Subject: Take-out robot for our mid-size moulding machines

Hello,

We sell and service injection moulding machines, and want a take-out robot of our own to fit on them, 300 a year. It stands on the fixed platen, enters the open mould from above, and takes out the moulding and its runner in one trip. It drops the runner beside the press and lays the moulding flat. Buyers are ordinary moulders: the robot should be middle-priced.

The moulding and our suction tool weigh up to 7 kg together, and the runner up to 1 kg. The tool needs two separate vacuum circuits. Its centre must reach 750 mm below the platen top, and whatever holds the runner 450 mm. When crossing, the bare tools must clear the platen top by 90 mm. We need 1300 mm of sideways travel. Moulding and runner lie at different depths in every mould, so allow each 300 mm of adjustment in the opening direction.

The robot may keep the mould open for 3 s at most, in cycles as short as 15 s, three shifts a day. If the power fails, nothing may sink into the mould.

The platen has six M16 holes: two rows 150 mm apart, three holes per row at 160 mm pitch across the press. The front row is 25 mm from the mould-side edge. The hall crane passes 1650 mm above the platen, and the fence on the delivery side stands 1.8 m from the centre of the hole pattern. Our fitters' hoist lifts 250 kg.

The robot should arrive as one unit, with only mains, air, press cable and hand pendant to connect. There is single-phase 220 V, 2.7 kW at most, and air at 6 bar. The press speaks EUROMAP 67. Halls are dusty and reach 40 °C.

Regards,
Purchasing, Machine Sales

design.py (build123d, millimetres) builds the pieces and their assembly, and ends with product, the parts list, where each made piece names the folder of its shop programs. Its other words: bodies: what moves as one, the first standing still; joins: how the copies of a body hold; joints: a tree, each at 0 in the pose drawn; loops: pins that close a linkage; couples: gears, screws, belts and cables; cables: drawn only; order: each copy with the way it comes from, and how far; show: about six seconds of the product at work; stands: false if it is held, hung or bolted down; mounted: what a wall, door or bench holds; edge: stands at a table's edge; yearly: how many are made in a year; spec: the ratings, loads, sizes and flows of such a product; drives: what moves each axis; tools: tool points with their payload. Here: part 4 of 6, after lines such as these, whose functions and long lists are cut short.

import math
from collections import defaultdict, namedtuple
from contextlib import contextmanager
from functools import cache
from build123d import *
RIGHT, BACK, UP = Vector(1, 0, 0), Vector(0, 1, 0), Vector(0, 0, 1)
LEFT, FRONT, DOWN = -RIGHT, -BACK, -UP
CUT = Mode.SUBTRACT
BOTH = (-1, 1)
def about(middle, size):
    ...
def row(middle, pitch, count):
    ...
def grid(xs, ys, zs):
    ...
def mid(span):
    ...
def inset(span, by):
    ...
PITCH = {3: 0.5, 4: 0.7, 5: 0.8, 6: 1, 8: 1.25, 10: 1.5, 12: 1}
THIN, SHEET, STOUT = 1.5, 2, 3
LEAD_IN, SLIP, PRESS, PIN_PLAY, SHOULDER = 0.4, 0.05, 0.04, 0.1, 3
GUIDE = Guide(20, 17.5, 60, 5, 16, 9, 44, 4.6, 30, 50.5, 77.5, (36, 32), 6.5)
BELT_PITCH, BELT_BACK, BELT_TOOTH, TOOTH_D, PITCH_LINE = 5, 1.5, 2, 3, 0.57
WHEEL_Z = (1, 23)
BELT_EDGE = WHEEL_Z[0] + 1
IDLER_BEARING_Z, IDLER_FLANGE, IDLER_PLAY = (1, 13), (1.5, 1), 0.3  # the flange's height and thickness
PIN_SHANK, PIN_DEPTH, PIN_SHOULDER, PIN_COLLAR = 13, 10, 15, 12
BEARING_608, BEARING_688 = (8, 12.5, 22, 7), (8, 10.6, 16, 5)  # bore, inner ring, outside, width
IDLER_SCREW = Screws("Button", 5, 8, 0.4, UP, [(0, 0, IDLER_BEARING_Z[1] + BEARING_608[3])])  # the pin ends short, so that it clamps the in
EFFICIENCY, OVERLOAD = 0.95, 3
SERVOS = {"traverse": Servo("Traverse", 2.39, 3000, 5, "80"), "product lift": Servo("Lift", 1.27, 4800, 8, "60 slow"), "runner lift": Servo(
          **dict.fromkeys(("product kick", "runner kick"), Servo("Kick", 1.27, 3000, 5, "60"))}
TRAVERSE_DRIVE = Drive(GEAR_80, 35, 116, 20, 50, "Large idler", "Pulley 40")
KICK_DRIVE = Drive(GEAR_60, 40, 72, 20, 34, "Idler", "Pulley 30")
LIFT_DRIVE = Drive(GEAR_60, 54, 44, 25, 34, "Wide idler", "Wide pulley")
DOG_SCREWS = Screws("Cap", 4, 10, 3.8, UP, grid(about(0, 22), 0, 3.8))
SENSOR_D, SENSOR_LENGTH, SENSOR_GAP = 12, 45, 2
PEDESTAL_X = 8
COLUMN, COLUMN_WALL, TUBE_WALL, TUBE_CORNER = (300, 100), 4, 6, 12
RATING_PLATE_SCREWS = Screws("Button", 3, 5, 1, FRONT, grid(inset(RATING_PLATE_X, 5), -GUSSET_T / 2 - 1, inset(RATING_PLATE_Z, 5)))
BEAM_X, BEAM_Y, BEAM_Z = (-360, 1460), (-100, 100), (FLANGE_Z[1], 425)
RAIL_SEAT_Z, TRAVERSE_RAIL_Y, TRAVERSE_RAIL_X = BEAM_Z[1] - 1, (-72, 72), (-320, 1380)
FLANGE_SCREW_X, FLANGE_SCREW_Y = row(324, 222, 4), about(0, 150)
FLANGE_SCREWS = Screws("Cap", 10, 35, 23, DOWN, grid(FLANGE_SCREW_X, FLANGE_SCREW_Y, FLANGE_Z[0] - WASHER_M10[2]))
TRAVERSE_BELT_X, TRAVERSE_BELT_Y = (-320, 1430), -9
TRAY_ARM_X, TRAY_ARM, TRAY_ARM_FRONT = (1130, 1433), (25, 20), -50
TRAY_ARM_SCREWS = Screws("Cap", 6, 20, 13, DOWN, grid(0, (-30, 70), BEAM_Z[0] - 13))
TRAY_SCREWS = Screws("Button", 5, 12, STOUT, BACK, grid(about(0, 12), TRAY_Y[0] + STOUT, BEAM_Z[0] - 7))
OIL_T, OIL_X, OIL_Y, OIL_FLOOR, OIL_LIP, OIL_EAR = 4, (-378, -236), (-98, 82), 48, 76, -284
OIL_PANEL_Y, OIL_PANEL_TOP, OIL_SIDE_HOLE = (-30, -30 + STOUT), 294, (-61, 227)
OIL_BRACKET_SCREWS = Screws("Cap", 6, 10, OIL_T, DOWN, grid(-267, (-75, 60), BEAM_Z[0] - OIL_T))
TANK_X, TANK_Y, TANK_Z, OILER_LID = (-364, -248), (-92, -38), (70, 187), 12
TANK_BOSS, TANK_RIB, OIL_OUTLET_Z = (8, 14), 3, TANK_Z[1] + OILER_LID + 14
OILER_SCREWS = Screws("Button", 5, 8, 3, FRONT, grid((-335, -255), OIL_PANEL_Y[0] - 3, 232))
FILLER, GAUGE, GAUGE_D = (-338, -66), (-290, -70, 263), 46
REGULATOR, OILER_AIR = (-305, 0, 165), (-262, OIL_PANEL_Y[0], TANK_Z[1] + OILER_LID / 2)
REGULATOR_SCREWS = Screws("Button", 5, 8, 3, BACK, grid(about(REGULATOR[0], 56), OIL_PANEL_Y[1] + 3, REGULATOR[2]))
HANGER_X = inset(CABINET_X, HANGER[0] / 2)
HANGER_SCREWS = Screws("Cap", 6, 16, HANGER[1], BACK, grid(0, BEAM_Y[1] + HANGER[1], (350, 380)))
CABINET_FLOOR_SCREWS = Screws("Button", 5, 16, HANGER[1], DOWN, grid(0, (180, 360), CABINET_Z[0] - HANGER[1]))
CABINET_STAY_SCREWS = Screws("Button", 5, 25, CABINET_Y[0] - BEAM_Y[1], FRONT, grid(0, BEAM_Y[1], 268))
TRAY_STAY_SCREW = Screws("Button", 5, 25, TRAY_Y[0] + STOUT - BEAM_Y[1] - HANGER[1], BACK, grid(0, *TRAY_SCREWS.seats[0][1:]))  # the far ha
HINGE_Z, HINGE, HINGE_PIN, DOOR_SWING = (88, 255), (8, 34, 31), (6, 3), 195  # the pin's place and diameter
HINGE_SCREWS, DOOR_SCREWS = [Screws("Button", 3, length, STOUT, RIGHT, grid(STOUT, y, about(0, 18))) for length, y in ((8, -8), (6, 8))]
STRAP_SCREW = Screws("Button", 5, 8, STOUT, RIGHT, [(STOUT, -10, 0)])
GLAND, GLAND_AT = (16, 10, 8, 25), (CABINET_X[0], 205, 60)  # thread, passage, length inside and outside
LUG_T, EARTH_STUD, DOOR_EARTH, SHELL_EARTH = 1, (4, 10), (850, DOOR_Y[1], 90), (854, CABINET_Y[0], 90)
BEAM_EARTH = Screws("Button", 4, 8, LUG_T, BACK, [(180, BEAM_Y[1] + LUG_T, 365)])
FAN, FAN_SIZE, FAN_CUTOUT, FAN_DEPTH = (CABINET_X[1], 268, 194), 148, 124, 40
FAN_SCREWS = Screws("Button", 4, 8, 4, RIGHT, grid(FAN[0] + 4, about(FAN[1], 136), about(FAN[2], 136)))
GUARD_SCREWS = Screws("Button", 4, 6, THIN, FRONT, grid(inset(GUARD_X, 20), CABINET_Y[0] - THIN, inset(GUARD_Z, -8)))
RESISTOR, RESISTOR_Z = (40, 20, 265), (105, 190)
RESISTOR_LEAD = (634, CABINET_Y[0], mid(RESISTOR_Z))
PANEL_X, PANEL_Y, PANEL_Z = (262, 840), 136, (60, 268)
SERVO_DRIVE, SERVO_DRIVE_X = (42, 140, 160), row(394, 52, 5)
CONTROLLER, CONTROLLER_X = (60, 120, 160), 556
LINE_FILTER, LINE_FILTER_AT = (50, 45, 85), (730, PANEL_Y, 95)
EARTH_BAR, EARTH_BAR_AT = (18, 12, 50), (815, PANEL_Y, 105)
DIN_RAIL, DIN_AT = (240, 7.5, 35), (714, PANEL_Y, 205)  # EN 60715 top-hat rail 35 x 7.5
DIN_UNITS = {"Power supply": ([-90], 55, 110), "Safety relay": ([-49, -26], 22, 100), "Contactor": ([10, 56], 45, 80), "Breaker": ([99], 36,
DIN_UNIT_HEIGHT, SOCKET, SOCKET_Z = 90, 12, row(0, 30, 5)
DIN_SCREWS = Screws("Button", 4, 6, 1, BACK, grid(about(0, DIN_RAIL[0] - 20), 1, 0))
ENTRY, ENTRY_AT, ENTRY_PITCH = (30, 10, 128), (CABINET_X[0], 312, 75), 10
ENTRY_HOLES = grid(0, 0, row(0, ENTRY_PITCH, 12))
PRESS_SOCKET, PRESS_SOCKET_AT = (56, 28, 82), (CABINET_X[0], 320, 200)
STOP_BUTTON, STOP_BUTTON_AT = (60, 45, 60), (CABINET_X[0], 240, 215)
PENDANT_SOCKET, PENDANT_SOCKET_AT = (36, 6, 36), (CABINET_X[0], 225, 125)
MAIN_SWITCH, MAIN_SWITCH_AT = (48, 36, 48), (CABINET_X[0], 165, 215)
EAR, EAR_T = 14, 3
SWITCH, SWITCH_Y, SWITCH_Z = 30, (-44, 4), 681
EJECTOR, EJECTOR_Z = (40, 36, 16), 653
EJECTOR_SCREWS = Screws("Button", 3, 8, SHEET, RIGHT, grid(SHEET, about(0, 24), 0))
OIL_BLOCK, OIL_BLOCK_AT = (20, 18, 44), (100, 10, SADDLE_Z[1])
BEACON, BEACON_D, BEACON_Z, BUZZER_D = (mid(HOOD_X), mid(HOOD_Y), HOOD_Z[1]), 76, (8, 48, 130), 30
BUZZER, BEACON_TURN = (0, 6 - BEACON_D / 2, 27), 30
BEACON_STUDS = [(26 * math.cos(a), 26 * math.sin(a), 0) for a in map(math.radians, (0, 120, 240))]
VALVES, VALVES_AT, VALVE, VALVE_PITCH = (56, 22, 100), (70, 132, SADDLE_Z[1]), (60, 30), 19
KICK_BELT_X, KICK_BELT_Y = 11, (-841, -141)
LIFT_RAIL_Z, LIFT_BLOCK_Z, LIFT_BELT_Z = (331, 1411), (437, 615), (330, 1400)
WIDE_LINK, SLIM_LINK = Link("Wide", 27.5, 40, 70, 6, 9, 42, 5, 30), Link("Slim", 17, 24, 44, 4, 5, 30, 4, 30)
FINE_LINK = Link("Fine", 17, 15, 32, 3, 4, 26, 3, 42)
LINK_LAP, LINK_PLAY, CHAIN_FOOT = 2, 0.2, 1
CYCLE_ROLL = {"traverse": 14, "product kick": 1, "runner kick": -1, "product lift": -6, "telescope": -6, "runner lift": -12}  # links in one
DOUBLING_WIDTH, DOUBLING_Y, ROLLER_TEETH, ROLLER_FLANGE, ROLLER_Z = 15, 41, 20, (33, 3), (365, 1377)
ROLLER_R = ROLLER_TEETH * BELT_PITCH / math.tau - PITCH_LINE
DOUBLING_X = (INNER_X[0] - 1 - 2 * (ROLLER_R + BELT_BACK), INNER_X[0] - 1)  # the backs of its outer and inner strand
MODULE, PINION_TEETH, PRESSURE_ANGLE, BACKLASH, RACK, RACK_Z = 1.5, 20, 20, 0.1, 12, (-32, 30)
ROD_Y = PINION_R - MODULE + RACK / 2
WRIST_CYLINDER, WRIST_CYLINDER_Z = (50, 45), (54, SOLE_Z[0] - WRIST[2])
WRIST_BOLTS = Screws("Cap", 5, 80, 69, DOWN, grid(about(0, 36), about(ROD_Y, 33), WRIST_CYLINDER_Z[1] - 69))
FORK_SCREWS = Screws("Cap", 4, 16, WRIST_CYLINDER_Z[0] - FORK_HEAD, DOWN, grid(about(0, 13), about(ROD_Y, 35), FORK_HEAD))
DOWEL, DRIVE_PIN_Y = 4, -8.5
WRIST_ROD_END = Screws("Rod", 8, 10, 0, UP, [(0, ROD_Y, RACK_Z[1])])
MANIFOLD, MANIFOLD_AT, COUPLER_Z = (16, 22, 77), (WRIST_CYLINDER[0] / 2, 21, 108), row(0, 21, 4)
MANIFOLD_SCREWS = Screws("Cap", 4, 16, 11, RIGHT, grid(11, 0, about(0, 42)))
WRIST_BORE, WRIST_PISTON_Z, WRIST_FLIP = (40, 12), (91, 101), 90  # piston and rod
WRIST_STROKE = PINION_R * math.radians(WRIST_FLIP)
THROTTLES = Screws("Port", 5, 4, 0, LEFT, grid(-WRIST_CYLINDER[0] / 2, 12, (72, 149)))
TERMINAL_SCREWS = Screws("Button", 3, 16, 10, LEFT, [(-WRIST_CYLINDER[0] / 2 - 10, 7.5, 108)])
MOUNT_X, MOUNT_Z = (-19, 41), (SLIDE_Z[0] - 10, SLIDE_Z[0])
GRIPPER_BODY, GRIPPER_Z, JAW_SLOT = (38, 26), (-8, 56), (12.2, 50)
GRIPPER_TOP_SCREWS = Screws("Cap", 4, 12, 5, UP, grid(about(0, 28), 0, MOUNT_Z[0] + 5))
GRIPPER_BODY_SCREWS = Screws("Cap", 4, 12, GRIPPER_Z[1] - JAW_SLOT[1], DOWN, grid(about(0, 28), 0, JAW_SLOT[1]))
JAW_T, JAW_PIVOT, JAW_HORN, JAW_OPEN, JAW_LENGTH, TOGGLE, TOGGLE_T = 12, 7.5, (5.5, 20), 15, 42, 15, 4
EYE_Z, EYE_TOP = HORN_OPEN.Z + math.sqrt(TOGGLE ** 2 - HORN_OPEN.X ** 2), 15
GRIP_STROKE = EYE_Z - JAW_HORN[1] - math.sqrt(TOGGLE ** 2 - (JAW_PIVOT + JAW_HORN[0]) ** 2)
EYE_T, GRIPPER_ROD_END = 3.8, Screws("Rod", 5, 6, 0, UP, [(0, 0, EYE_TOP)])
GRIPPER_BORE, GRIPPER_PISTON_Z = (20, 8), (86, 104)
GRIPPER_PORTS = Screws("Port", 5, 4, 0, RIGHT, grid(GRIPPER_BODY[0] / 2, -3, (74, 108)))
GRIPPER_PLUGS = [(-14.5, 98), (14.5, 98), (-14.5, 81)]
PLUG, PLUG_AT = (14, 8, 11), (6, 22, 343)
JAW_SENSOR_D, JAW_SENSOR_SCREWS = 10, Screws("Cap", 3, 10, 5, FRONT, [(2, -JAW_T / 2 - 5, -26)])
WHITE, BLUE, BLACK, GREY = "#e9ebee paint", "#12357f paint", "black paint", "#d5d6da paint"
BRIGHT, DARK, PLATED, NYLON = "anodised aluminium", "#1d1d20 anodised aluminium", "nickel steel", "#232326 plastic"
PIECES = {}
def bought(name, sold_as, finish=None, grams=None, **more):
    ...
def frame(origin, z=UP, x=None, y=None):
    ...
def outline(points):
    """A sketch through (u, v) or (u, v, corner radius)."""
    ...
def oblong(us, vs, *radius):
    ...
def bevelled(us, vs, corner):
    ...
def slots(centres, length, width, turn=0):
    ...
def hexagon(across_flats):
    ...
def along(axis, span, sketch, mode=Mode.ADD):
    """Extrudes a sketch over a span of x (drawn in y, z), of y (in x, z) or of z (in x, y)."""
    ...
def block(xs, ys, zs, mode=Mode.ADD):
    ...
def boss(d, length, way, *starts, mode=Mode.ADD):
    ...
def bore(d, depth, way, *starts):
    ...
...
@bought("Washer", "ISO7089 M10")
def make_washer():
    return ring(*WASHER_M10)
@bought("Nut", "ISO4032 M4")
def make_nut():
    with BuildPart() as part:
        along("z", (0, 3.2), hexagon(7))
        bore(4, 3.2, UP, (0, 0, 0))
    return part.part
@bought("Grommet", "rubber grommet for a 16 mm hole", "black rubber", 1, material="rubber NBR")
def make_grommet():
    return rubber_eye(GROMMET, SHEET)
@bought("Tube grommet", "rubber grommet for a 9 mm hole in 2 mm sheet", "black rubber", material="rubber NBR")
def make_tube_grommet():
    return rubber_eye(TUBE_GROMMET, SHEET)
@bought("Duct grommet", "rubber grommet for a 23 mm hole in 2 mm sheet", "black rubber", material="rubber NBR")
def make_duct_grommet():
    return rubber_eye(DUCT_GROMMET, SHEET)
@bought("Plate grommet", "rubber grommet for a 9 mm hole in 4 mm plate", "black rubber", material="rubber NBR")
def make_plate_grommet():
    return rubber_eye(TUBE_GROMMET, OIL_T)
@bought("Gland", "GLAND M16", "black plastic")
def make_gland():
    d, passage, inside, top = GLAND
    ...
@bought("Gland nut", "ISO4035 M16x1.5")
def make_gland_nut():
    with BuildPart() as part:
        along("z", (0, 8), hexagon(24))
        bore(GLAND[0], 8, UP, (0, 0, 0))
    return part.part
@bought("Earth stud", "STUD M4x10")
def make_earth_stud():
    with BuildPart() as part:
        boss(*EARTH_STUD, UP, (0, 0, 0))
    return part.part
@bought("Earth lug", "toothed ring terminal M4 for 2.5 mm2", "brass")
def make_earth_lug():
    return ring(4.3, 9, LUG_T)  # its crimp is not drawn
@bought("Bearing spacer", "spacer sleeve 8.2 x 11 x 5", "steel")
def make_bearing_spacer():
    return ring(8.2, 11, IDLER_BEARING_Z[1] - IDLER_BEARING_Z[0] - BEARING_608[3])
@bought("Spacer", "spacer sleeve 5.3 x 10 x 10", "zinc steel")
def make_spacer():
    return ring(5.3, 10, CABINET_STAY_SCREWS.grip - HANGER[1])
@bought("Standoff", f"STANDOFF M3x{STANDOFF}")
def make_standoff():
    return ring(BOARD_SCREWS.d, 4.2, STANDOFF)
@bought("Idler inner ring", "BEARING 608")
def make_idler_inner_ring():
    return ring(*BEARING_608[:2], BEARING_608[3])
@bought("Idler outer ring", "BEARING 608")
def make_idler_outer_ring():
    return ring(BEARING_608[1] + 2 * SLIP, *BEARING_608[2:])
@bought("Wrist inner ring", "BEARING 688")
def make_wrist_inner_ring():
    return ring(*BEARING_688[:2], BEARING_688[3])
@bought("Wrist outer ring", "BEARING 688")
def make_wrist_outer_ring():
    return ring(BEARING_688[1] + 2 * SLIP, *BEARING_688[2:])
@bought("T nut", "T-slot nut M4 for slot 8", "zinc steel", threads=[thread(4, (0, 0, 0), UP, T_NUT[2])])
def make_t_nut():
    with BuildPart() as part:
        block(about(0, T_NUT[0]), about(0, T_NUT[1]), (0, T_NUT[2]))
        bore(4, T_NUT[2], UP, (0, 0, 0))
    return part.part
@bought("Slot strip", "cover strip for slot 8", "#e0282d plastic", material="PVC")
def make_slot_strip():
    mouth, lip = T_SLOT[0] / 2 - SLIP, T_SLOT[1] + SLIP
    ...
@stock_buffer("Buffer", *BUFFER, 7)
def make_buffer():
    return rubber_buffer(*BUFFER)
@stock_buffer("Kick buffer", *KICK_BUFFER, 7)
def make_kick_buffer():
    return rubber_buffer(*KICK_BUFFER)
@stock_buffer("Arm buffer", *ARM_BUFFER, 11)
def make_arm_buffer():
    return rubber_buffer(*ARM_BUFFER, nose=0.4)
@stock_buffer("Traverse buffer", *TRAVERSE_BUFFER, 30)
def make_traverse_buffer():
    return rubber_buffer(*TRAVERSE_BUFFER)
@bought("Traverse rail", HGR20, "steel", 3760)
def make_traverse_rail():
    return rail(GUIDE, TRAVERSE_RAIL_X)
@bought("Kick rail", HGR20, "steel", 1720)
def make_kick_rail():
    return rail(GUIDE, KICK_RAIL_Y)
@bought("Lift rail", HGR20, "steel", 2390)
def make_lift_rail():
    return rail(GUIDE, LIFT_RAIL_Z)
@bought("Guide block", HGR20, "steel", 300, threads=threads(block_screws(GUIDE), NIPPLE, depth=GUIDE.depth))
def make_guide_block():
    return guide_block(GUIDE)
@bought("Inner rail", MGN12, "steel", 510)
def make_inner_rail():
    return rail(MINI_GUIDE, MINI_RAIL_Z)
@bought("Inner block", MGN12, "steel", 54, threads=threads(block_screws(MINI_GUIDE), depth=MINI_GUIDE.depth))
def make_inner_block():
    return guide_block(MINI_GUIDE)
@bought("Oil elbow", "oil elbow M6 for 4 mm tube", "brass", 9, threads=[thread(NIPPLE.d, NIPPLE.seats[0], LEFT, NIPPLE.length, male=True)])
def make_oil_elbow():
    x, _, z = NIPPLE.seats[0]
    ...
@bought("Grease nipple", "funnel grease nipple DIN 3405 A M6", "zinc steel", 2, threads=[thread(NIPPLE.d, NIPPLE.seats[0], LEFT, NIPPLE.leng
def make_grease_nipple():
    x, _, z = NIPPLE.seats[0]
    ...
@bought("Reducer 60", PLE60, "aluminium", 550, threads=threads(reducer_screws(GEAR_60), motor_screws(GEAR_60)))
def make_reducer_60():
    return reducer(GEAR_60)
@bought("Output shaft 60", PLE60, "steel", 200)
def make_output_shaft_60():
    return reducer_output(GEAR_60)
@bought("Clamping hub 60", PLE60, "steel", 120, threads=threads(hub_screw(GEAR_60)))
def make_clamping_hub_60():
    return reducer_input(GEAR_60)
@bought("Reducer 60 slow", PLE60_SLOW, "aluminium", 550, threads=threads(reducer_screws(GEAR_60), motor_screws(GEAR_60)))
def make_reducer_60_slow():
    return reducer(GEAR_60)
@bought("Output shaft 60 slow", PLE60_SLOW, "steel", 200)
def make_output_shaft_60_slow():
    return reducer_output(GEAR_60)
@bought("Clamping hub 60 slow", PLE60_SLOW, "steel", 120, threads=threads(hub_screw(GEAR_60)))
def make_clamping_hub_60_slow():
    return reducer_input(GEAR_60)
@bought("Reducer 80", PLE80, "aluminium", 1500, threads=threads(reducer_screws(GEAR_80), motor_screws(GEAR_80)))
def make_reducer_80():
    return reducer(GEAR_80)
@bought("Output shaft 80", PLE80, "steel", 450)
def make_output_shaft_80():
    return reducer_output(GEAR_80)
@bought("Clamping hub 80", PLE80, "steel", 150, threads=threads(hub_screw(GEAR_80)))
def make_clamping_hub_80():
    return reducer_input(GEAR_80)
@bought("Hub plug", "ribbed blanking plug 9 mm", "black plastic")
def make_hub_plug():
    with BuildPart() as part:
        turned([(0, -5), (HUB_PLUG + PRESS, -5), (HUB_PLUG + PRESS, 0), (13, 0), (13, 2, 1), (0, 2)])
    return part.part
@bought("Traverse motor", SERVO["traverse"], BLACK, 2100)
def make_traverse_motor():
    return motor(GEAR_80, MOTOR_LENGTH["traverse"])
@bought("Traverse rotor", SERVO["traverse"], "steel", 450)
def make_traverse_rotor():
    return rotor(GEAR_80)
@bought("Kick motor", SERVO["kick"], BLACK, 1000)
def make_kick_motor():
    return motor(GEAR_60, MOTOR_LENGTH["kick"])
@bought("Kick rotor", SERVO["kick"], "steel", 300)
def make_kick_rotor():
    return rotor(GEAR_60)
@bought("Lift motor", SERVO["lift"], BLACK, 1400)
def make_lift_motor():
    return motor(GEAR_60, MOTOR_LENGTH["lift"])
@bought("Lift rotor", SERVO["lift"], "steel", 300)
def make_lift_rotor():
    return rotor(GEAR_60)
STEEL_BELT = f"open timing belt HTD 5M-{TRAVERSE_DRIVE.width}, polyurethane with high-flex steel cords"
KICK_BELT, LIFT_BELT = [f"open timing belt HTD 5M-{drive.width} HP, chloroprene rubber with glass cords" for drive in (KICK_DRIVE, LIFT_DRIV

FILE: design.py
def strand(span, drive):
    length = span[1] - span[0]
    teeth = [(x, -(BELT_BACK + BELT_TOOTH + 0.2) / 2) for x in row(0, BELT_PITCH, length // BELT_PITCH)]
    with BuildPart() as part:
        along("z", about(0, drive.width), oblong(about(0, length), (-BELT_BACK, 0)) + slots(teeth, BELT_BACK + BELT_TOOTH - 0.2, TOOTH_D, 90))
    return part.part


def wrap(drive):
    r, idler, back = pulley_radius(drive.gear), Vector(idler_spots(drive)[1]), drive.idler_d / 2
    normal = idler.normalized().rotate(Axis.Z, math.degrees(math.acos((r + BELT_BACK + back) / idler.length)))
    leaving = DOWN.cross(RIGHT).rotate(Axis.Z, -26)
    with BuildPart() as part:
        with BuildSketch(Plane.XY.offset(BELT_EDGE)):
            with BuildLine():
                for on_pulley, on_idler in ((r, back + BELT_BACK), (r + BELT_BACK, back)):
                    RadiusArc(BACK * on_pulley, normal * on_pulley, on_pulley)
                    Line(normal * on_pulley, idler - normal * on_idler)
                    RadiusArc(idler - normal * on_idler, idler + leaving * on_idler, -on_idler)
                Line(idler + leaving * back, idler + leaving * (back + BELT_BACK))
                mirror(about=Plane.YZ)
            make_face()
        extrude(amount=drive.width, dir=UP)
    return part.part


@bought("Traverse belt", STEEL_BELT, "black rubber", 170)
def make_traverse_belt():
    return strand(TRAVERSE_BELT_X, TRAVERSE_DRIVE)


@bought("Traverse belt wrap", STEEL_BELT, "black rubber", 10)
def make_traverse_belt_wrap():
    return wrap(TRAVERSE_DRIVE)


@bought("Kick belt", KICK_BELT, "black rubber", 55)
def make_kick_belt():
    return strand(KICK_BELT_Y, KICK_DRIVE)


@bought("Kick belt wrap", KICK_BELT, "black rubber", 7)
def make_kick_belt_wrap():
    return wrap(KICK_DRIVE)


@bought("Lift belt", LIFT_BELT, "black rubber", 100)
def make_lift_belt():
    return strand(LIFT_BELT_Z, LIFT_DRIVE)


@bought("Lift belt wrap", LIFT_BELT, "black rubber", 12)
def make_lift_belt_wrap():
    return wrap(LIFT_DRIVE)


@bought("Doubling belt", f"open timing belt HTD 5M-{DOUBLING_WIDTH}, polyurethane with steel cords", "black rubber", 130)
def make_doubling_belt():
    # Its two ends meet under the tie grip; it is drawn as a closed loop without its teeth
    middle, apart = [(mid(DOUBLING_X), mid(ROLLER_Z))], ROLLER_Z[1] - ROLLER_Z[0]
    with BuildPart() as part:
        for r, mode in ((ROLLER_R + BELT_BACK, Mode.ADD), (ROLLER_R, CUT)):
            along("y", about(DOUBLING_Y, DOUBLING_WIDTH), slots(middle, apart + 2 * r, 2 * r, 90), mode)
    return part.part


# ======== Drag chains: a link's pins are at x = 0, its eyes one pitch on, and it bends toward +z ========

WIDE_CHAIN, SLIM_CHAIN, FINE_CHAIN = "drag chain 30 x 57 R55, nylon", "drag chain 18 x 35 R33, nylon", "drag chain 12 x 26 R24, nylon"


def link_ear(link):
    """The end of a side plate about its pivot, cut back so that the next link can swing."""
    reach, top, swing = link.pitch / 2 - LINK_LAP - LINK_PLAY, link.height / 2, math.radians(link.swing)
    return [(reach, 0), ((reach - top * math.sin(swing)) / math.cos(swing), top)]


def link_cheeks(link, start, eye):
    top, ear = link.height / 2, [(eye + x, z) for x, z in link_ear(link)]
    for s in BOTH:
        along("y", (s * (link.width - link.wall) / 2, s * link.width / 2), outline([(start, top), (start, -top), (ear[0][0], -top), *ear]))
    bore(link.pin + LINK_PLAY, link.width - 1.2, BACK, (eye, 0.6 - link.width / 2, 0))

def link_tongues(link, shape, pins=Mode.ADD):
    inside = link.width / 2 - link.wall
    for s in BOTH:
        along("y", (s * inside, s * (inside + (link.wall - LINK_PLAY) / 2)), shape)
        boss(link.pin, link.wall - 0.8, BACK * s, (0, s * inside, 0), mode=pins)


def chain_link(link):
    top, end, inside = link.height / 2, link.pitch / 2 + LINK_LAP, link.width / 2 - link.wall
    ear = [(-x, z) for x, z in link_ear(link)]
    heel = (ear[0][0], -math.sqrt(top ** 2 - ear[0][0] ** 2))
    with BuildPart() as part:
        link_cheeks(link, link.pitch / 2, link.pitch)
        link_tongues(link, outline([(end, top), *ear[::-1], heel, (0, -top), (end, -top)]))
        for s in BOTH:
            block(about(link.pitch / 2, 2 * LINK_LAP), (s * inside, s * link.width / 2), (-top, top))
            block(about(link.pitch / 2, 0.55 * link.pitch), (-inside, inside), (s * top, s * (top - link.wall / 2)))
    return part.part


def chain_end(link, moving):
    """The fixed bracket has eyes for its link's pins, the moving one has tongues with holes for the pivots."""
    screws, way, reach = chain_screws(link, moving), 1 if moving else -1, link_ear(link)[0][0]
    seat, clear = screws.seats[0][2], math.ceil(math.hypot(reach, link.height / 2))
    with BuildPart() as part:
        if moving:
            link_tongues(link, slots([(clear / 2, 0)], clear + 2 * reach, 2 * reach) + oblong((clear, link.end), (-reach, seat)), CUT)
        else:
            link_cheeks(link, -link.end, 0)
        block((way * clear, way * link.end), about(0, link.width), (seat, seat + way * screws.grip))
        clearance_holes(screws)
    return part.part


def chain_pivot(link):
    with BuildPart() as part:
        boss(link.pin, link.wall - 0.8, BACK, (0, link.width / 2 - link.wall, 0))
    return part.part


@bought("Wide pivot", "moving bracket for " + WIDE_CHAIN, NYLON)
def make_wide_pivot():
    return chain_pivot(WIDE_LINK)


@bought("Slim pivot", "moving bracket for " + SLIM_CHAIN, NYLON)
def make_slim_pivot():
    return chain_pivot(SLIM_LINK)


@bought("Wide link", WIDE_CHAIN, NYLON, 30)
def make_wide_link():
    return chain_link(WIDE_LINK)


@bought("Wide fixed end", "fixed bracket for " + WIDE_CHAIN, NYLON, 45)
def make_wide_fixed_end():
    return chain_end(WIDE_LINK, False)


@bought("Wide moving end", "moving bracket for " + WIDE_CHAIN, NYLON, 45)
def make_wide_moving_end():
    return chain_end(WIDE_LINK, True)


@bought("Slim link", SLIM_CHAIN, NYLON, 9)
def make_slim_link():
    return chain_link(SLIM_LINK)


@bought("Slim fixed end", "fixed bracket for " + SLIM_CHAIN, NYLON, 14)
def make_slim_fixed_end():
    return chain_end(SLIM_LINK, False)


@bought("Slim moving end", "moving bracket for " + SLIM_CHAIN, NYLON, 14)
def make_slim_moving_end():
    return chain_end(SLIM_LINK, True)


@bought("Fine pivot", "moving bracket for " + FINE_CHAIN, NYLON)
def make_fine_pivot():
    return chain_pivot(FINE_LINK)


@bought("Fine link", FINE_CHAIN, NYLON, 4)
def make_fine_link():
    return chain_link(FINE_LINK)


@bought("Fine fixed end", "fixed bracket for " + FINE_CHAIN, NYLON, 6)
def make_fine_fixed_end():
    return chain_end(FINE_LINK, False)


@bought("Fine moving end", "moving bracket for " + FINE_CHAIN, NYLON, 6)
def make_fine_moving_end():
    return chain_end(FINE_LINK, True)


# ======== Air ========

WRIST_RAM, GRIPPER_RAM = "air cylinder for a flip wrist, bore 40, 6 bar, with two reed switches", "air cylinder for a sprue gripper, bore 20, 6 bar"


def cylinder(size, y, zs, piston, rod, room, screws, *bolts):
    with BuildPart() as part:
        along("z", zs, bevelled(about(0, size[0]), about(y, size[1]), 2))
        for x, face, _ in grid(about(0, size[0] / 2), about(y, size[1]), 0):
            block(about(x, 3), about(face, 3), zs, CUT)
        bore(rod + SLIP, room[0] - zs[0], UP, (0, y, zs[0]))
        bore(piston + SLIP, room[1] - room[0], UP, (0, y, room[0]))
        tapped_holes(*screws)
        clearance_holes(*bolts, sunk=zs[1])
    return part.part


def piston_rod(end, shoulder, piston, rod, zs):
    y = end.seats[0][1]
    with BuildPart() as part:
        boss(end.d, end.length, DOWN, (0, y, shoulder))
        boss(rod, zs[0] - shoulder, UP, (0, y, shoulder))
        boss(piston, zs[1] - zs[0], UP, (0, y, zs[0]))
    return part.part


WRIST_CYLINDER_SCREWS = (FORK_SCREWS, moved(MANIFOLD_SCREWS, Pos(*MANIFOLD_AT)), THROTTLES, TERMINAL_SCREWS)
GRIPPER_CYLINDER_SCREWS = (GRIPPER_TOP_SCREWS, GRIPPER_BODY_SCREWS, GRIPPER_PORTS)


@bought("Wrist cylinder", WRIST_RAM, BRIGHT, 420, threads=threads(*WRIST_CYLINDER_SCREWS))
def make_wrist_cylinder():
    room = (WRIST_PISTON_Z[0], WRIST_PISTON_Z[1] + WRIST_STROKE)
    return cylinder(WRIST_CYLINDER, ROD_Y, WRIST_CYLINDER_Z, *WRIST_BORE, room, WRIST_CYLINDER_SCREWS, WRIST_BOLTS)


@bought("Wrist piston", WRIST_RAM, "chrome", 110, threads=[thread(WRIST_ROD_END.d, WRIST_ROD_END.seats[0], DOWN, WRIST_ROD_END.length, male=True)])
def make_wrist_piston():
    return piston_rod(WRIST_ROD_END, RACK_Z[1], *WRIST_BORE, WRIST_PISTON_Z)


@bought("Gripper cylinder", GRIPPER_RAM, BRIGHT, 140, threads=threads(*GRIPPER_CYLINDER_SCREWS))
def make_gripper_cylinder():
    room = (GRIPPER_PISTON_Z[0] - GRIP_STROKE, GRIPPER_PISTON_Z[1])
    barrel = cylinder(GRIPPER_BODY, 0, (GRIPPER_Z[1], MOUNT_Z[0]), *GRIPPER_BORE, room, GRIPPER_CYLINDER_SCREWS)
    with BuildPart() as part:
        add(barrel)
        bore(3, 0.8, BACK, *[(x, -GRIPPER_BODY[1] / 2, z) for x, z in GRIPPER_PLUGS])
    return part.part


@bought("Gripper piston", GRIPPER_RAM, "chrome", 35, threads=[thread(GRIPPER_ROD_END.d, (0, 0, EYE_Z + EYE_TOP), DOWN, GRIPPER_ROD_END.length, male=True)])
def make_gripper_piston():
    return piston_rod(GRIPPER_ROD_END, EYE_Z + EYE_TOP, *GRIPPER_BORE, GRIPPER_PISTON_Z)


def air_fitting(d, height):
    with BuildPart() as part:
        turned([(0, -THROTTLES.length), (THROTTLES.d, -THROTTLES.length), (THROTTLES.d, 0), (d, 0), (d, height - 3), (d - 3, height - 3), (d - 3, height), (0, height)])
    return part.part


@bought("Throttle", "one-way throttle M5 for 4 mm tube", "#5aa7dc plastic", 8, threads=[thread(THROTTLES.d, (0, 0, 0), DOWN, THROTTLES.length, male=True)])
def make_throttle():
    return air_fitting(11, 14)


@bought("Air elbow", "push-in elbow M5 for 4 mm tube", PLATED, 6, threads=[thread(THROTTLES.d, (0, 0, 0), DOWN, THROTTLES.length, male=True)])
def make_air_elbow():
    return air_fitting(9, 11)


@bought("Tool manifold", "manifold with two push-in inlets for 8 mm tube and four tool couplers", "white plastic", 70)
def make_tool_manifold():
    x = MANIFOLD[0]
    with BuildPart() as part:
        block((0, x), about(0, MANIFOLD[1]), about(0, MANIFOLD[2]))
        boss(12, 22, RIGHT, *grid(x, 0, COUPLER_Z))
        boss(11, 26, FRONT, *grid(x + 14, 10, COUPLER_Z))
        boss(7, 28, FRONT, *grid(x + 14, 0, COUPLER_Z))
        bore(4, 8, BACK, *grid(x + 14, -28, COUPLER_Z))
        boss(13, 3, FRONT, *grid(x + 14, -13, COUPLER_Z))
        clearance_holes(MANIFOLD_SCREWS, sunk=x)
    return part.part


@bought("Ejector", "vacuum ejector 60 NL/min", "black plastic", 60, threads=threads(EJECTOR_SCREWS))
def make_ejector():
    with BuildPart() as part:
        block((-EJECTOR[0], 0), about(0, EJECTOR[1]), about(0, EJECTOR[2]))
        tapped_holes(EJECTOR_SCREWS)
    return part.part


def eared(size):
    """A case with a screw ear at each end."""
    along("y", (0, size[1]), oblong(about(0, size[0]), about(0, size[2]), 2))
    along("y", (0, EAR_T), oblong(about(0, size[0] - 8), about(0, size[2] + 2 * EAR), 3))
    clearance_holes(ear_screws(size))


@bought("Valve island", "valve island with supply block and silencer, two 5/2 and two 3/2 solenoid valves 24 V 2.5 W", "aluminium", 800)
def make_valve_island():
    with BuildPart() as part:
        eared(VALVES)
        for z in row(0, VALVE_PITCH, 5):
            block(about(0, VALVE[0]), (VALVES[1], VALVES[1] + VALVE[1]), about(z, VALVE_PITCH - 1))
    return part.part


@bought("Filter regulator", "filter regulator G1/4, 0.5 to 8 bar, with inlet coupling, gauge and bracket", "aluminium", 450)
def make_filter_regulator():
    x, y, z = REGULATOR
    with BuildPart() as part:
        block(about(x, 70), (OIL_PANEL_Y[1], OIL_PANEL_Y[1] + REGULATOR_SCREWS.grip), about(z, 30))
        block(about(x, 40), (OIL_PANEL_Y[1], y + 20), about(z, 36))
        boss(30, 60, UP, REGULATOR)
        boss(36, 90, DOWN, REGULATOR)
        boss(34, 42, BACK, REGULATOR)
        boss(11, 45, LEFT, (x, y, z + 12))
        clearance_holes(REGULATOR_SCREWS)
    return part.part


# ======== Oiler ========

OILER = "air-driven central oiler 0.6 l with timer and gauge"


@bought("Oiler head", OILER, "aluminium", 450)
def make_oiler_head():
    top, back = TANK_Z[1] + OILER_LID, OIL_PANEL_Y[0]
    with BuildPart() as part:
        along("z", (TANK_Z[1], top), oblong(inset(TANK_X, -5), (TANK_Y[0] - 4, back), 4))
        for x, _, z in OILER_SCREWS.seats:
            along("y", (back - OILER_SCREWS.grip, back), outline([(x - 8, top), (x + 8, top), (x + 8, z + 8, 7), (x - 8, z + 8, 7)]))
        boss(9, 12, BACK, OILER_AIR)
        clearance_holes(OILER_SCREWS)
    return part.part


@bought("Oil distributor", "metering oil distributor, four outlets for 4 mm tube", "brass", 100)
def make_oil_distributor():
    with BuildPart() as part:
        eared(OIL_BLOCK)
    return part.part


@bought("Oiler tank", OILER, "#a8620c plastic", 600)
def make_oiler_tank():
    with BuildPart() as part:
        along("z", TANK_Z, oblong(TANK_X, TANK_Y, 10))
        fillet(part.edges().group_by(Axis.Z)[0], 5)
        along("z", (TANK_Z[1] - 6, TANK_Z[1]), oblong(inset(TANK_X, -3), inset(TANK_Y, -2), 4))
        boss(*TANK_BOSS, DOWN, *grid((*TANK_X, *about(mid(TANK_X), 40)), TANK_Y, TANK_Z[1]))
        for x in about(mid(TANK_X), 40):
            block(about(x, TANK_RIB), inset(TANK_Y, -TANK_RIB / 2), (TANK_Z[0] + 6, TANK_Z[1]))
    return part.part


@bought("Oiler filler", OILER, "#f29a1d plastic", 10)
def make_oiler_filler():
    with BuildPart() as part:
        turned([(0, 0), (34, 0), (34, 6), (44, 6), (44, 15, 2), (0, 15)])
    return part.part


@bought("Oiler tee", OILER, "brass", 60)
def make_oiler_tee():
    (x, y, z), low = GAUGE, TANK_Z[1] + OILER_LID
    with BuildPart() as part:
        boss(10, z - GAUGE_D / 2 - low, UP, (x, y, low))
        for span in ((low, low + 8), about(OIL_SIDE_HOLE[1], 16)):
            along("z", span, Pos(x, y) * hexagon(15))
        boss(9, 40, RIGHT, (x - 22, y, OIL_OUTLET_Z))
        along("x", (x - 20, x - 12), Pos(y, OIL_OUTLET_Z) * hexagon(12))
    return part.part


@bought("Oiler gauge", OILER, "chrome", 70)
def make_oiler_gauge():
    with BuildPart() as part:
        turned([(0, -12), (GAUGE_D, -12, 3), (GAUGE_D, 12, 1), (GAUGE_D - 5, 12), (GAUGE_D - 5, 11), (0, 11)])
    return part.part


# ======== Sensors and signals ========

BEACON_UNIT = "rotating beacon with buzzer 24 V 5 W"


@bought("Proximity switch", "short inductive proximity switch M12 PNP 24 V, range 4 mm", PLATED, 30, threads=[thread(SENSOR_D, (0, 0, 0), DOWN, SENSOR_LENGTH, male=True)])
def make_proximity_switch():
    with BuildPart() as part:
        boss(SENSOR_D, SENSOR_LENGTH, DOWN, (0, 0, 0))
    return part.part


@bought("Lock nut", "ISO4035 M12x1")
def make_lock_nut():
    with BuildPart() as part:
        along("z", (0, 6), hexagon(18))
        bore(SENSOR_D, 6, UP, (0, 0, 0))
    return part.part


@bought("Jaw sensor", "barrel inductive sensor 24 V with its clip", PLATED, 12)
def make_jaw_sensor():
    (x, _, z), face = JAW_SENSOR_SCREWS.seats[0], -JAW_T / 2
    y = face - JAW_SENSOR_D / 2 + 1
    with BuildPart() as part:
        boss(JAW_SENSOR_D, 30, UP, (x, y, 2 - JAW_LENGTH))
        boss(JAW_SENSOR_D + 3, 9, UP, (x, y, z - 4.5))
        block(about(x, 2 * JAW_SENSOR_D), (face, 0), (-JAW_LENGTH, 0), CUT)
        clearance_holes(JAW_SENSOR_SCREWS, sunk=JAW_SENSOR_D)
    return part.part


@bought("Tool terminals", "spring terminal strip, 6 poles, 24 V", "#dfe6ee plastic", 12)
def make_tool_terminals():
    x, y, z = TERMINAL_SCREWS.seats[0]
    with BuildPart() as part:
        block((x, x + TERMINAL_SCREWS.grip), about(y, 18), about(z, 38))
        bore(3, 5, BACK, *grid(x + TERMINAL_SCREWS.grip / 2, y - 9, row(z, 6, 6)))
        clearance_holes(TERMINAL_SCREWS)
    return part.part


@bought("Sensor plug", "keyed plug and socket, 3 poles", "#e9d51c plastic", 4)
def make_sensor_plug():
    with BuildPart() as part:
        Box(*PLUG)
    return part.part


@bought("Vacuum switch", "digital vacuum switch 24 V, panel mount", "#e4e6ea plastic", 60)
def make_vacuum_switch():
    neck = SWITCH - 3 - 2 * SLIP
    with BuildPart() as part:
        along("x", (0, 8), oblong(about(0, SWITCH), about(0, SWITCH), 2))
        block((7.5, 8), about(0, 22), (-4, 11), CUT)
        bore(4, 0.5, LEFT, *grid(8, row(0, 8, 3), -9))
        block((-SWITCH, 0), about(0, neck), about(0, neck))
        for s in BOTH:
            along("y", about(0, 8), outline([(-SHEET, s * neck / 2), (-SHEET, s * (neck / 2 + 0.5)), (-8, s * neck / 2)]))
    return part.part


@bought("Beacon base", BEACON_UNIT, "#d9d8cf plastic", 220, threads=[thread(4, p, DOWN, 10, male=True) for p in BEACON_STUDS])
def make_beacon_base():
    low, top, _ = BEACON_Z
    with BuildPart() as part:
        turned([(0, low), (BEACON_D - 2, low, 3), (BEACON_D - 2, top - 4), (BEACON_D, top - 4), (BEACON_D, top), (0, top)])
        bore(BUZZER_D, BEACON_D, FRONT, BUZZER)
        boss(10, low, UP, *BEACON_STUDS)
        boss(4, 10, DOWN, *BEACON_STUDS)
    return part.part


@bought("Beacon dome", BEACON_UNIT, "#e3140f plastic", 60)
def make_beacon_dome():
    _, low, top = BEACON_Z
    with BuildPart() as part:
        turned([(BEACON_D - 5, low), (BEACON_D, low), (BEACON_D, low + 12), (BEACON_D - 2, low + 13), (BEACON_D - 4, top, 7), (0, top), (0, top - 2), (BEACON_D - 8, top - 2, 5)])
    return part.part


@bought("Beacon buzzer", BEACON_UNIT, "black plastic", 15)
def make_beacon_buzzer():
    with BuildPart() as part:
        turned([(0, 0), (BUZZER_D, 0), (BUZZER_D, 8, 1), (7, 8), (7, 6), (0, 6)])
    return part.part


# ======== The cabinet's fittings ========

def cased(size, sockets=()):
    with BuildPart() as part:
        eared(size)
        for z in sockets:
            block(about(0, 16), (size[1], size[1] + SOCKET), about(z, 24))
    return part.part


@bought("Servo drive", "AC servo drive 220 V 750 W, 5 A, 15 A peak, with two-channel safe torque off, dynamic brake, DC link terminals, encoder battery and brake output", "#2b2d31 plastic", 850)
def make_servo_drive():
    return cased(SERVO_DRIVE, SOCKET_Z)


@bought("Controller", "five-axis take-out robot controller 24 V 20 W with EUROMAP 67 relays", "#55585e plastic", 900)
def make_controller():
    return cased(CONTROLLER, SOCKET_Z)


@bought("Line filter", "mains filter 250 V 20 A", "zinc steel", 350)
def make_line_filter():
    return cased(LINE_FILTER)


@bought("Earth bar", "earth terminal bar, twelve ways", "brass", 80)
def make_earth_bar():
    return cased(EARTH_BAR)


@bought("Braking resistor", "braking resistor 50 ohm 200 W with thermal cut-out", "aluminium", 400)
def make_braking_resistor():
    return cased(RESISTOR)


@bought("Cable entry", "cable entry frame with grommets and strain relief", "black plastic", 70)
def make_cable_entry():
    with BuildPart() as part:
        eared(ENTRY)
        bore(ENTRY_PITCH - 1, ENTRY[1], BACK, *ENTRY_HOLES)
    return part.part


@bought("Press socket", "EUROMAP 67 socket, 50 poles, in a bulkhead housing", "#8d9096 paint", 220)
def make_press_socket():
    with BuildPart() as part:
        eared(PRESS_SOCKET)
        along("y", (PRESS_SOCKET[1] / 2, PRESS_SOCKET[1]), oblong(about(0, PRESS_SOCKET[0] - 8), about(0, PRESS_SOCKET[2] - 8), 2), CUT)
    return part.part


@bought("Pendant socket", "keyed circular socket, 19 poles, 24 V, for the teach pendant", "#8d9096 paint", 45)
def make_pendant_socket():
    with BuildPart() as part:
        eared(PENDANT_SOCKET)
        boss(28, 14, BACK, (0, PENDANT_SOCKET[1], 0))
        bore(23, 10, BACK, (0, PENDANT_SOCKET[1] + 4, 0))
    return part.part


@bought("Main switch", "lockable rotary main switch 230 V 25 A, two poles, in its box", "#e6c619 plastic", 130)
def make_main_switch():
    with BuildPart() as part:
        eared(MAIN_SWITCH)
        boss(36, 6, BACK, (0, MAIN_SWITCH[1], 0))
        block(about(0, 8), (MAIN_SWITCH[1], MAIN_SWITCH[1] + 20), about(0, 32))
    return part.part


@bought("Stop button", "emergency stop button, two NC contacts, in its box", "#d8201a plastic", 140)
def make_stop_button():
    with BuildPart() as part:
        eared(STOP_BUTTON)
        boss(22, 12, BACK, (0, STOP_BUTTON[1], 0))
        boss(40, 12, BACK, (0, STOP_BUTTON[1] + 12, 0))
    return part.part


@bought("DIN rail", "top-hat rail EN 60715 35 x 7.5 x 240", "zinc steel", 80)
def make_din_rail():
    length, depth, width = DIN_RAIL
    half = [(0, 13.5), (depth - 1, 13.5), (depth - 1, width / 2), (depth, width / 2), (depth, 12.5), (1, 12.5)]
    with BuildPart() as part:
        along("x", about(0, length), outline(half + [(y, -z) for y, z in half[::-1]]))
        clearance_holes(DIN_SCREWS)
    return part.part


def din_unit(name):
    (_, width, depth), (_, face, rail_width) = DIN_UNITS[name], DIN_RAIL
    edge = rail_width / 2
    hook = [(face, edge), (face - 1, edge), (face - 1, edge - 0.6), (face - 4, edge), (face - 4, edge + 1.5), (face, edge + 1.5)]
    with BuildPart() as part:
        along("x", about(0, width), bevelled((face, face + depth), about(0, DIN_UNIT_HEIGHT), 4))
        for s in BOTH:
            along("x", about(0, width), outline([(y, s * z) for y, z in hook]))
    return part.part


@bought("Power supply", "DIN rail power supply 230 V to 24 V 5 A 120 W", "#9a9da3 plastic", 550)
def make_power_supply():
    return din_unit("Power supply")


@bought("Safety relay", "two-channel safety relay 24 V with monitored reset, instant and 0.5 s delayed contacts", "#e6c619 plastic", 190)
def make_safety_relay():
    return din_unit("Safety relay")


@bought("Contactor", "contactor 230 V 25 A with mirror contact, coil 24 V", "#d9dadd plastic", 380)
def make_contactor():
    return din_unit("Contactor")


@bought("Breaker", "circuit breaker (fuse) 230 V, two poles, C16", "#d9dadd plastic", 220)
def make_breaker():
    return din_unit("Breaker")


@bought("Filter fan", "filter fan 120 mm 24 V 5 W with louvre", "#2a2a2d plastic", 380)
def make_filter_fan():
    (x, y, z), plate, pitch = FAN, FAN_SCREWS.grip, 12.4
    with BuildPart() as part:
        along("x", (x, x + 12), oblong(about(y, FAN_SIZE), about(z, FAN_SIZE), 3))
        along("x", (x - FAN_DEPTH, x), oblong(about(y, FAN_CUTOUT - 4), about(z, FAN_CUTOUT - 4), 4))
        bore(FAN_CUTOUT - 10, FAN_DEPTH + plate, LEFT, (x + plate, y, z))
        block((x + plate, x + 12), about(y, FAN_CUTOUT - 2), about(z, FAN_CUTOUT), CUT)
        block((x - FAN_DEPTH, x - FAN_DEPTH + 3), about(y, FAN_CUTOUT - 6), about(z, 8))
        boss(45, 30, RIGHT, (x - FAN_DEPTH, y, z))
        for v in row(z, pitch, 10):
            along("y", about(y, FAN_CUTOUT + 2), outline([(x + plate, v + 6), (x + plate, v + 9), (x + 20, v - 3), (x + 20, v - 5)]))
        clearance_holes(FAN_SCREWS)
        bore(9, 20, RIGHT, *FAN_SCREWS.seats)
    return part.part


def hinge_leaf(screws, knuckles):
    side, x = math.copysign(1, screws.seats[0][1]), HINGE_PIN[0]
    along("x", (0, screws.grip), oblong((side * (HINGE[0] + 1) / 2, side * HINGE[1] / 2), about(0, HINGE[2]), 1))
    for low, top in knuckles:
        block((0, x), (0, side * HINGE[0] / 2), (low, top))
        block((0, screws.grip), (0, side * x), (low, top))
        boss(HINGE[0], top - low, UP, (x, 0, low))
    clearance_holes(screws)


@bought("Hinge leaf", "cabinet hinge 34 x 31", BLACK, 14)
def make_hinge_leaf():
    half = HINGE[2] / 2
    with BuildPart() as part:
        hinge_leaf(HINGE_SCREWS, [(-half, -5 - SLIP), (5 + SLIP, half)])
        boss(HINGE_PIN[1], HINGE[2], UP, (HINGE_PIN[0], 0, -half))
    return part.part


@bought("Hinge wing", "cabinet hinge 34 x 31", BLACK, 11)
def make_hinge_wing():
    with BuildPart() as part:
        hinge_leaf(DOOR_SCREWS, [about(0, 10)])
        bore(HINGE_PIN[1] + PIN_PLAY, HINGE[2], UP, (HINGE_PIN[0], 0, -HINGE[2] / 2))
    return part.part


# ======== Fitting: each call places copies, gives them to a body and adds a step to the order of assembly ========

PLACES, BODIES, STEPS = defaultdict(list), defaultdict(list), [[]]
JOINS, JOINTS, COUPLES, DRIVES, LOOPS, CHAINS = [], [], [], [], [], {}
SCREW_STANDARD = {"Cap": "ISO4762", "Button": "ISO7380", "Set": "ISO4026"}
CLEAR = 40
# Screws and rod ends on the moving axes are set with thread locker, and the dowels in wrist and gripper with retaining compound; neither is listed as a join


def copies(body, name, *places):
    before = len(PLACES[name])
    PLACES[name] += places or [Pos()]
    names = [f"{name}-{k + 1}" for k in range(before, len(PLACES[name]))]
    BODIES[body] += names
    return names


def last(name):
    return f"{name}-{len(PLACES[name])}"


def step(names, way, travel=CLEAR):
    how = {"path": [list(move) for move in way]} if isinstance(way, tuple) else {"from": list(way), "travel": travel}
    STEPS[-1].append({"put": names, **how})
    return names


def put(body, name, way, *places, travel=CLEAR, **joins):
    """joins: the kind of join, and the copy or copies that it is made with."""
    names = step(copies(body, name, *places), way, travel)
    JOINS.extend([new, old, kind] for kind, olds in joins.items() for old in ([olds] if isinstance(olds, str) else olds) for new in names)
    return names[0]


def threaded(names):
    STEPS[-1].append({"put": names, "in_place": "threaded"})
    return names[0]

def screw(body, pattern, *places):
    name = f"{pattern.head} screw M{pattern.d}x{pattern.length}"
    PIECES[name] = {"bought": f"{SCREW_STANDARD[pattern.head]} M{pattern.d}x{pattern.length}"}
    for s in [moved(pattern, at) for at in places] or [pattern]:
        put(body, name, s.way, *[frame(p, s.way) for p in s.seats], travel=s.length + 20)


def clinch(body, sheet, *patterns, t=SHEET, near=None):
    """near: only the nuts at this x."""
    for s in patterns:
        PIECES[f"Clinch nut M{s.d}"] = {"bought": f"CLINCH M{s.d}"}
        put(body, f"Clinch nut M{s.d}", -s.way, *[frame(p - s.way * t, -s.way) for p in mouths(s) if near in (None, p.X)], travel=4, press=last(sheet))


def grommet(body, at, way, sheet, name="Grommet"):
    put(body, name, way, frame(at, way), travel=8, snap=last(sheet))


def dowel(body, length, middle, way, *into, d=DOWEL):
    name = f"Dowel {d}x{length}"
    PIECES[name] = {"bought": f"ISO2338 {d}x{length}"}  # m6 in a reamed hole
    put(body, name, way, frame(middle - way * length / 2, way), press=into)


@contextmanager
def group(name, way, travel=CLEAR):
    STEPS.append([])
    yield
    steps = STEPS.pop()
    STEPS[0].append({"group": name, "steps": steps})
    step(["@" + name], way, travel)


def joint(name, kind, parent, body, at, axis, span=None, **more):
    JOINTS.append({"name": name, "type": kind, "on": parent, "moves": body, "at": list(at), "axis": list(axis), **({"range": list(span)} if span else {}), **more})


def couple(follows, drive, ratio, *between, **more):
    COUPLES.append({"follows": follows, "drive": drive, "ratio": ratio, "between": list(between), **more})


def bearing(kind, inner_body, outer_body, at, way, seat):
    inner, outer = step(copies(inner_body, f"{kind} inner ring", at) + copies(outer_body, f"{kind} outer ring", at), way, 18)
    JOINS.append([outer, seat, "press"])
    return inner


def fit_idler(name, body, at, holder, kind):
    up = heading(at, UP)
    put(body, "Idler pin", up, at, travel=PIN_DEPTH + 2, press=holder)
    with group(name, up, WHEEL_Z[1]):
        wheel, (near, far) = put(name, kind, up, at), [at * Pos(0, 0, z) for z in IDLER_BEARING_Z]
        bearing("Idler", body, name, near, -up, wheel)
        put(body, "Bearing spacer", up, near * Pos(0, 0, BEARING_608[3]))
        bearing("Idler", body, name, far, up, wheel)
    screw(body, IDLER_SCREW, at)
    joint(name, "hinge", body, name, at.position, up)
    return wheel


def fit_drive(axis, body, seat, drive, holder, belt, along_belt):
    """Reducer, motor, pulley and two idlers. along_belt is the way that they run along the belt when the axis moves forward."""
    gear, up, forward = drive.gear, heading(seat, UP), round(along_belt.dot(heading(seat, RIGHT)))
    slow, fast, servo, keyed = f"{axis} pulley", f"{axis} rotor", SERVOS[axis], seat * Rot(0, 0, 90)
    parts = (body, "Reducer", seat), (slow, "Output shaft", keyed), (fast, "Clamping hub", seat)
    case, shaft, hub = step([copies(b, f"{name} {servo.reducer}", at)[0] for b, name, at in parts], -up, 100)
    stator, spindle = step(copies(body, f"{servo.motor} motor", seat) + copies(fast, f"{servo.motor} rotor", seat), -up)
    JOINS.append([hub, spindle, "clamp"])
    screw(body, reducer_screws(gear), seat)
    screw(body, motor_screws(gear), seat)
    screw(fast, hub_screw(gear), seat)
    x, _, z = hub_screw(gear).seats[0]
    put(body, "Hub plug", heading(seat, BACK), seat * frame((x, gear.size / 2, z), BACK), press=case)
    wheel = put(slow, drive.pulley, up, keyed)
    screw(slow, pulley_screw(drive), keyed)
    for k, p in enumerate(idler_spots(drive), 1):
        roller = fit_idler(f"{axis} idler {k}", body, seat * Pos(*p), holder, drive.idler)
        if drive is LIFT_DRIVE:  # here the belt moves with the axis; on the others the idlers roll freely along a standing belt
            couple(f"{axis} idler {k}", axis, -forward * math.degrees(2 / drive.idler_d), roller, belt, friction=True)
    loop = threaded(copies(body, belt.split("-")[0] + " wrap", seat))
    for name in (slow, fast):
        joint(name, "hinge", body, name, seat.position, up)
    couple(slow, axis, forward * 360 / (gear.teeth * BELT_PITCH), wheel, belt, belt=loop)
    couple(fast, slow, servo.ratio, hub, shaft, unit=True)
    pull = round(servo.torque * servo.ratio * EFFICIENCY * math.tau / (gear.teeth * BELT_PITCH) * 1000)
    DRIVES.append({"joint": axis, "by": [stator, spindle], "rated": pull, "peak": OVERLOAD * pull,
                   "speed": servo.rpm / 60 / servo.ratio * gear.teeth * BELT_PITCH, "brake": drive is LIFT_DRIVE})


def fit_sensor(body, tip, way, nut_at, nut_way):
    put(body, "Proximity switch", -way, frame(tip, way), travel=SENSOR_LENGTH)
    put(body, "Lock nut", nut_way, frame(nut_at, nut_way))


def fit_block(body, at, fitting, way, travel=CLEAR):
    """A guide block gets its oil elbow or grease nipple on the bench."""
    with group(f"guide block {len(PLACES['Guide block']) + 1}", way, travel):
        put(body, "Guide block", UP, at)
        put(body, fitting, heading(at, RIGHT), at)


def fit_earth_stud(body, at, inward, sheet, t):
    stud = frame(at, inward)
    put(body, "Earth stud", -inward, stud, press=sheet)
    for name, z in (("Earth lug", t), ("Nut", t + LUG_T)):
        put(body, name, inward, stud * Pos(0, 0, z))


def fit_chain_end(body, chain, at, moving, way=None, travel=CLEAR):
    screws = moved(chain_screws(chain.link, moving), at)
    pivots = copies(body, f"{chain.link.name} pivot", at, at * Rot(180, 0, 0)) if moving else []
    step(copies(body, f"{chain.link.name} {'moving' if moving else 'fixed'} end", at) + pivots, way or screws.way, travel)
    screw(body, screws)


def lay_chain(axis, chain, body, mover, placed=lambda at: at):
    if chain is not INNER_CHAIN:
        fit_chain_end(mover, chain, placed(chain.moving), True, heading(placed(chain.moving), LEFT) if chain is KICK_CHAIN else None)
    CHAINS[axis] = chain, []
    for k, (at, turn) in enumerate(zip(map(placed, chain.places), chain.turns)):
        if k in chain.hinges(CYCLE_ROLL[axis]):
            parent, body = body, f"{axis} link {k + 1}"
            joint(body, "hinge", parent, body, at.position, heading(at, FRONT), (-turn, chain.link.swing - turn), limp=True)
        threaded(copies(body, f"{chain.link.name} link", at))
        if k and body == CHAINS[axis][1][-1][0]:
            JOINS.append([*BODIES[body][-2:], "linked"])  # the links snap together, and every one can turn
        CHAINS[axis][1].append((body, at))
    if abs(CYCLE_ROLL[axis]) > 1:
        LOOPS.append({"between": [body, mover], "at": list(placed(chain.moving).position), "axis": list(heading(at, FRONT))})


def fit_frame(body="base"):
    stand = Pos(PEDESTAL_X, 0, 0)
    foot = put(body, "Foot", UP, stand)
    column = put(body, "Column", UP, stand, weld=foot)
    gusset = put(body, "Gusset", RIGHT, stand, weld=(foot, column))
    put(body, "Top flange", UP, stand, weld=(column, gusset))
    put(body, "Rating plate", FRONT, stand)
    screw(body, RATING_PLATE_SCREWS, stand)
    put(body, "Traverse beam", UP)
    put(body, "Nut bar", LEFT, *[Pos(mid(FLANGE_SCREW_X[1:3]), y, BEAM_Z[0] + TUBE_WALL) for y in FLANGE_SCREW_Y], travel=1100)
    put(body, "Washer", DOWN, *[Pos(*p) for p in FLANGE_SCREWS.seats])
    screw(body, FLANGE_SCREWS)
    put(body, "Earth lug", BACK, frame(mouths(BEAM_EARTH)[0], BACK))
    screw(body, BEAM_EARTH)
    put(body, "Traverse rail", UP, *TRAVERSE_RAILS)
    screw(body, rail_screws(GUIDE, TRAVERSE_RAIL_X), *TRAVERSE_RAILS)
    put(body, "Switch dog", UP, *TRAVERSE_DOGS)
    screw(body, DOG_SCREWS, *TRAVERSE_DOGS)
    put(body, "Tray arm", DOWN, *[Pos(x, 0, 0) for x in TRAY_ARM_X])
    screw(body, at_each(TRAY_ARM_SCREWS, TRAY_ARM_X))
    with group("oiler bracket", DOWN):
        put(body, "Oiler panel", FRONT, travel=80, weld=put(body, "Oiler bracket", UP))
        clinch(body, "Oiler panel", OILER_SCREWS, REGULATOR_SCREWS, t=STOUT)
        grommet(body, (OIL_X[1], *OIL_SIDE_HOLE), LEFT, "Oiler bracket", "Plate grommet")
    screw(body, OIL_BRACKET_SCREWS)
    step([*copies(body, "Oiler head"), *copies(body, "Oiler tank"), *copies(body, "Oiler tee"), *copies(body, "Oiler gauge", frame(GAUGE, LEFT)),
          *copies(body, "Oiler filler", Pos(*FILLER, TANK_Z[1] + OILER_LID))], FRONT, 80)
    screw(body, OILER_SCREWS)
    put(body, "Filter regulator", BACK, travel=120)
    screw(body, REGULATOR_SCREWS)


def fit_door(body="door"):
    with group(body, BACK):
        door = put(body, "Cabinet door", BACK)
        clinch(body, "Cabinet door", *DOOR_NUTS, t=THIN)
        fit_earth_stud(body, DOOR_EARTH, FRONT, door, THIN)
    for at in HINGES:
        step(copies("base", "Hinge leaf", at) + copies(body, "Hinge wing", at), RIGHT)
    strap = put(body, "Door strap", LEFT, STRAP)
    screw("base", HINGE_SCREWS, *HINGES)
    screw(body, DOOR_SCREWS, *HINGES, STRAP)
    screw("door screw", STRAP_SCREW, STRAP)
    shut, out = [*BODIES["door screw"], strap], 360 * STRAP_SCREW.length / PITCH[STRAP_SCREW.d]
    joint("door screw", "screw", "base", "door screw", spot(STRAP, STRAP_SCREW.seats[0]), LEFT, (0, out), pitch=PITCH[STRAP_SCREW.d], comes_out=True, holds_by=shut)
    joint(body, "hinge", "base", body, spot(HINGES[0], (HINGE_PIN[0], 0, 0)), DOWN, (0, DOOR_SWING), after={"door screw": out}, holds_by=shut)


def fit_cabinet(body="base"):
    with group("cabinet", BACK, 200):
        shell = put(body, "Cabinet shell", UP)
        stays, floor_screws = (at_each(screws, HANGER_X) for screws in (CABINET_STAY_SCREWS, CABINET_FLOOR_SCREWS))
        clinch(body, "Cabinet shell", *SHELL_NUTS)
        fit_earth_stud(body, SHELL_EARTH, BACK, shell, SHEET)
        for name, way, nuts in (("Mounting panel", BACK, PANEL_NUTS), ("Cabinet floor", DOWN, [floor_screws])):
            with group(name.lower(), way, 280):
                put(body, name, way, weld=shell)
                clinch(body, name, *nuts)
        put(body, "Cabinet roof", UP, weld=shell)
        put(body, "Gland", LEFT, frame(GLAND_AT, LEFT))
        put(body, "Gland nut", RIGHT, frame(Vector(GLAND_AT) + RIGHT * SHEET, RIGHT))
        grommet(body, Vector(RESISTOR_LEAD) + BACK * SHEET, FRONT, "Cabinet shell")
        grommet(body, (RESISTOR_LEAD[0], PANEL_Y - SHEET, RESISTOR_LEAD[2]), BACK, "Mounting panel")
        put(body, "DIN rail", BACK, Pos(*DIN_AT), travel=280)
        screw(body, DIN_SCREWS, Pos(*DIN_AT))
        for name, (size, places) in {**PANEL_UNITS, **WALL_UNITS}.items():
            put(body, name, heading(places[0], BACK), *places, travel=280)
            screw(body, ear_screws(size), *places)
        for name, (xs, _, _) in DIN_UNITS.items():
            put(body, name, BACK, *[Pos(*DIN_AT) * Pos(x, 0, 0) for x in xs], travel=280, snap=last("DIN rail"))
        for name, screws in (("Resistor guard", GUARD_SCREWS), ("Filter fan", FAN_SCREWS)):
            put(body, name, screws.way, travel=50)
            screw(body, screws)
        fit_door()
        put(body, "Spacer", FRONT, *[frame(p, FRONT) for p in mouths(stays)])
        put(body, "Cabinet hanger", DOWN, *[Pos(x, 0, 0) for x in HANGER_X], travel=380)
        screw(body, stays)
        screw(body, floor_screws)
    screw(body, at_each(HANGER_SCREWS, HANGER_X))


def fit_tray(body="base"):
    """It lies behind the far hanger, so it goes on after the cabinet."""
    stay = at_each(TRAY_STAY_SCREW, HANGER_X[1:])
    with group("chain tray", BACK):
        put(body, "Chain tray", BACK)
        clinch(body, "Chain tray", moved(chain_screws(WIDE_LINK, False), TRAVERSE_CHAIN.fixed), t=STOUT)
    screw(body, at_each(TRAY_SCREWS, TRAY_ARM_X))
    put(body, "Spacer", RIGHT, frame(mouths(stay)[0], BACK))
    screw(body, stay)
    fit_chain_end(body, TRAVERSE_CHAIN, TRAVERSE_CHAIN.fixed, False)
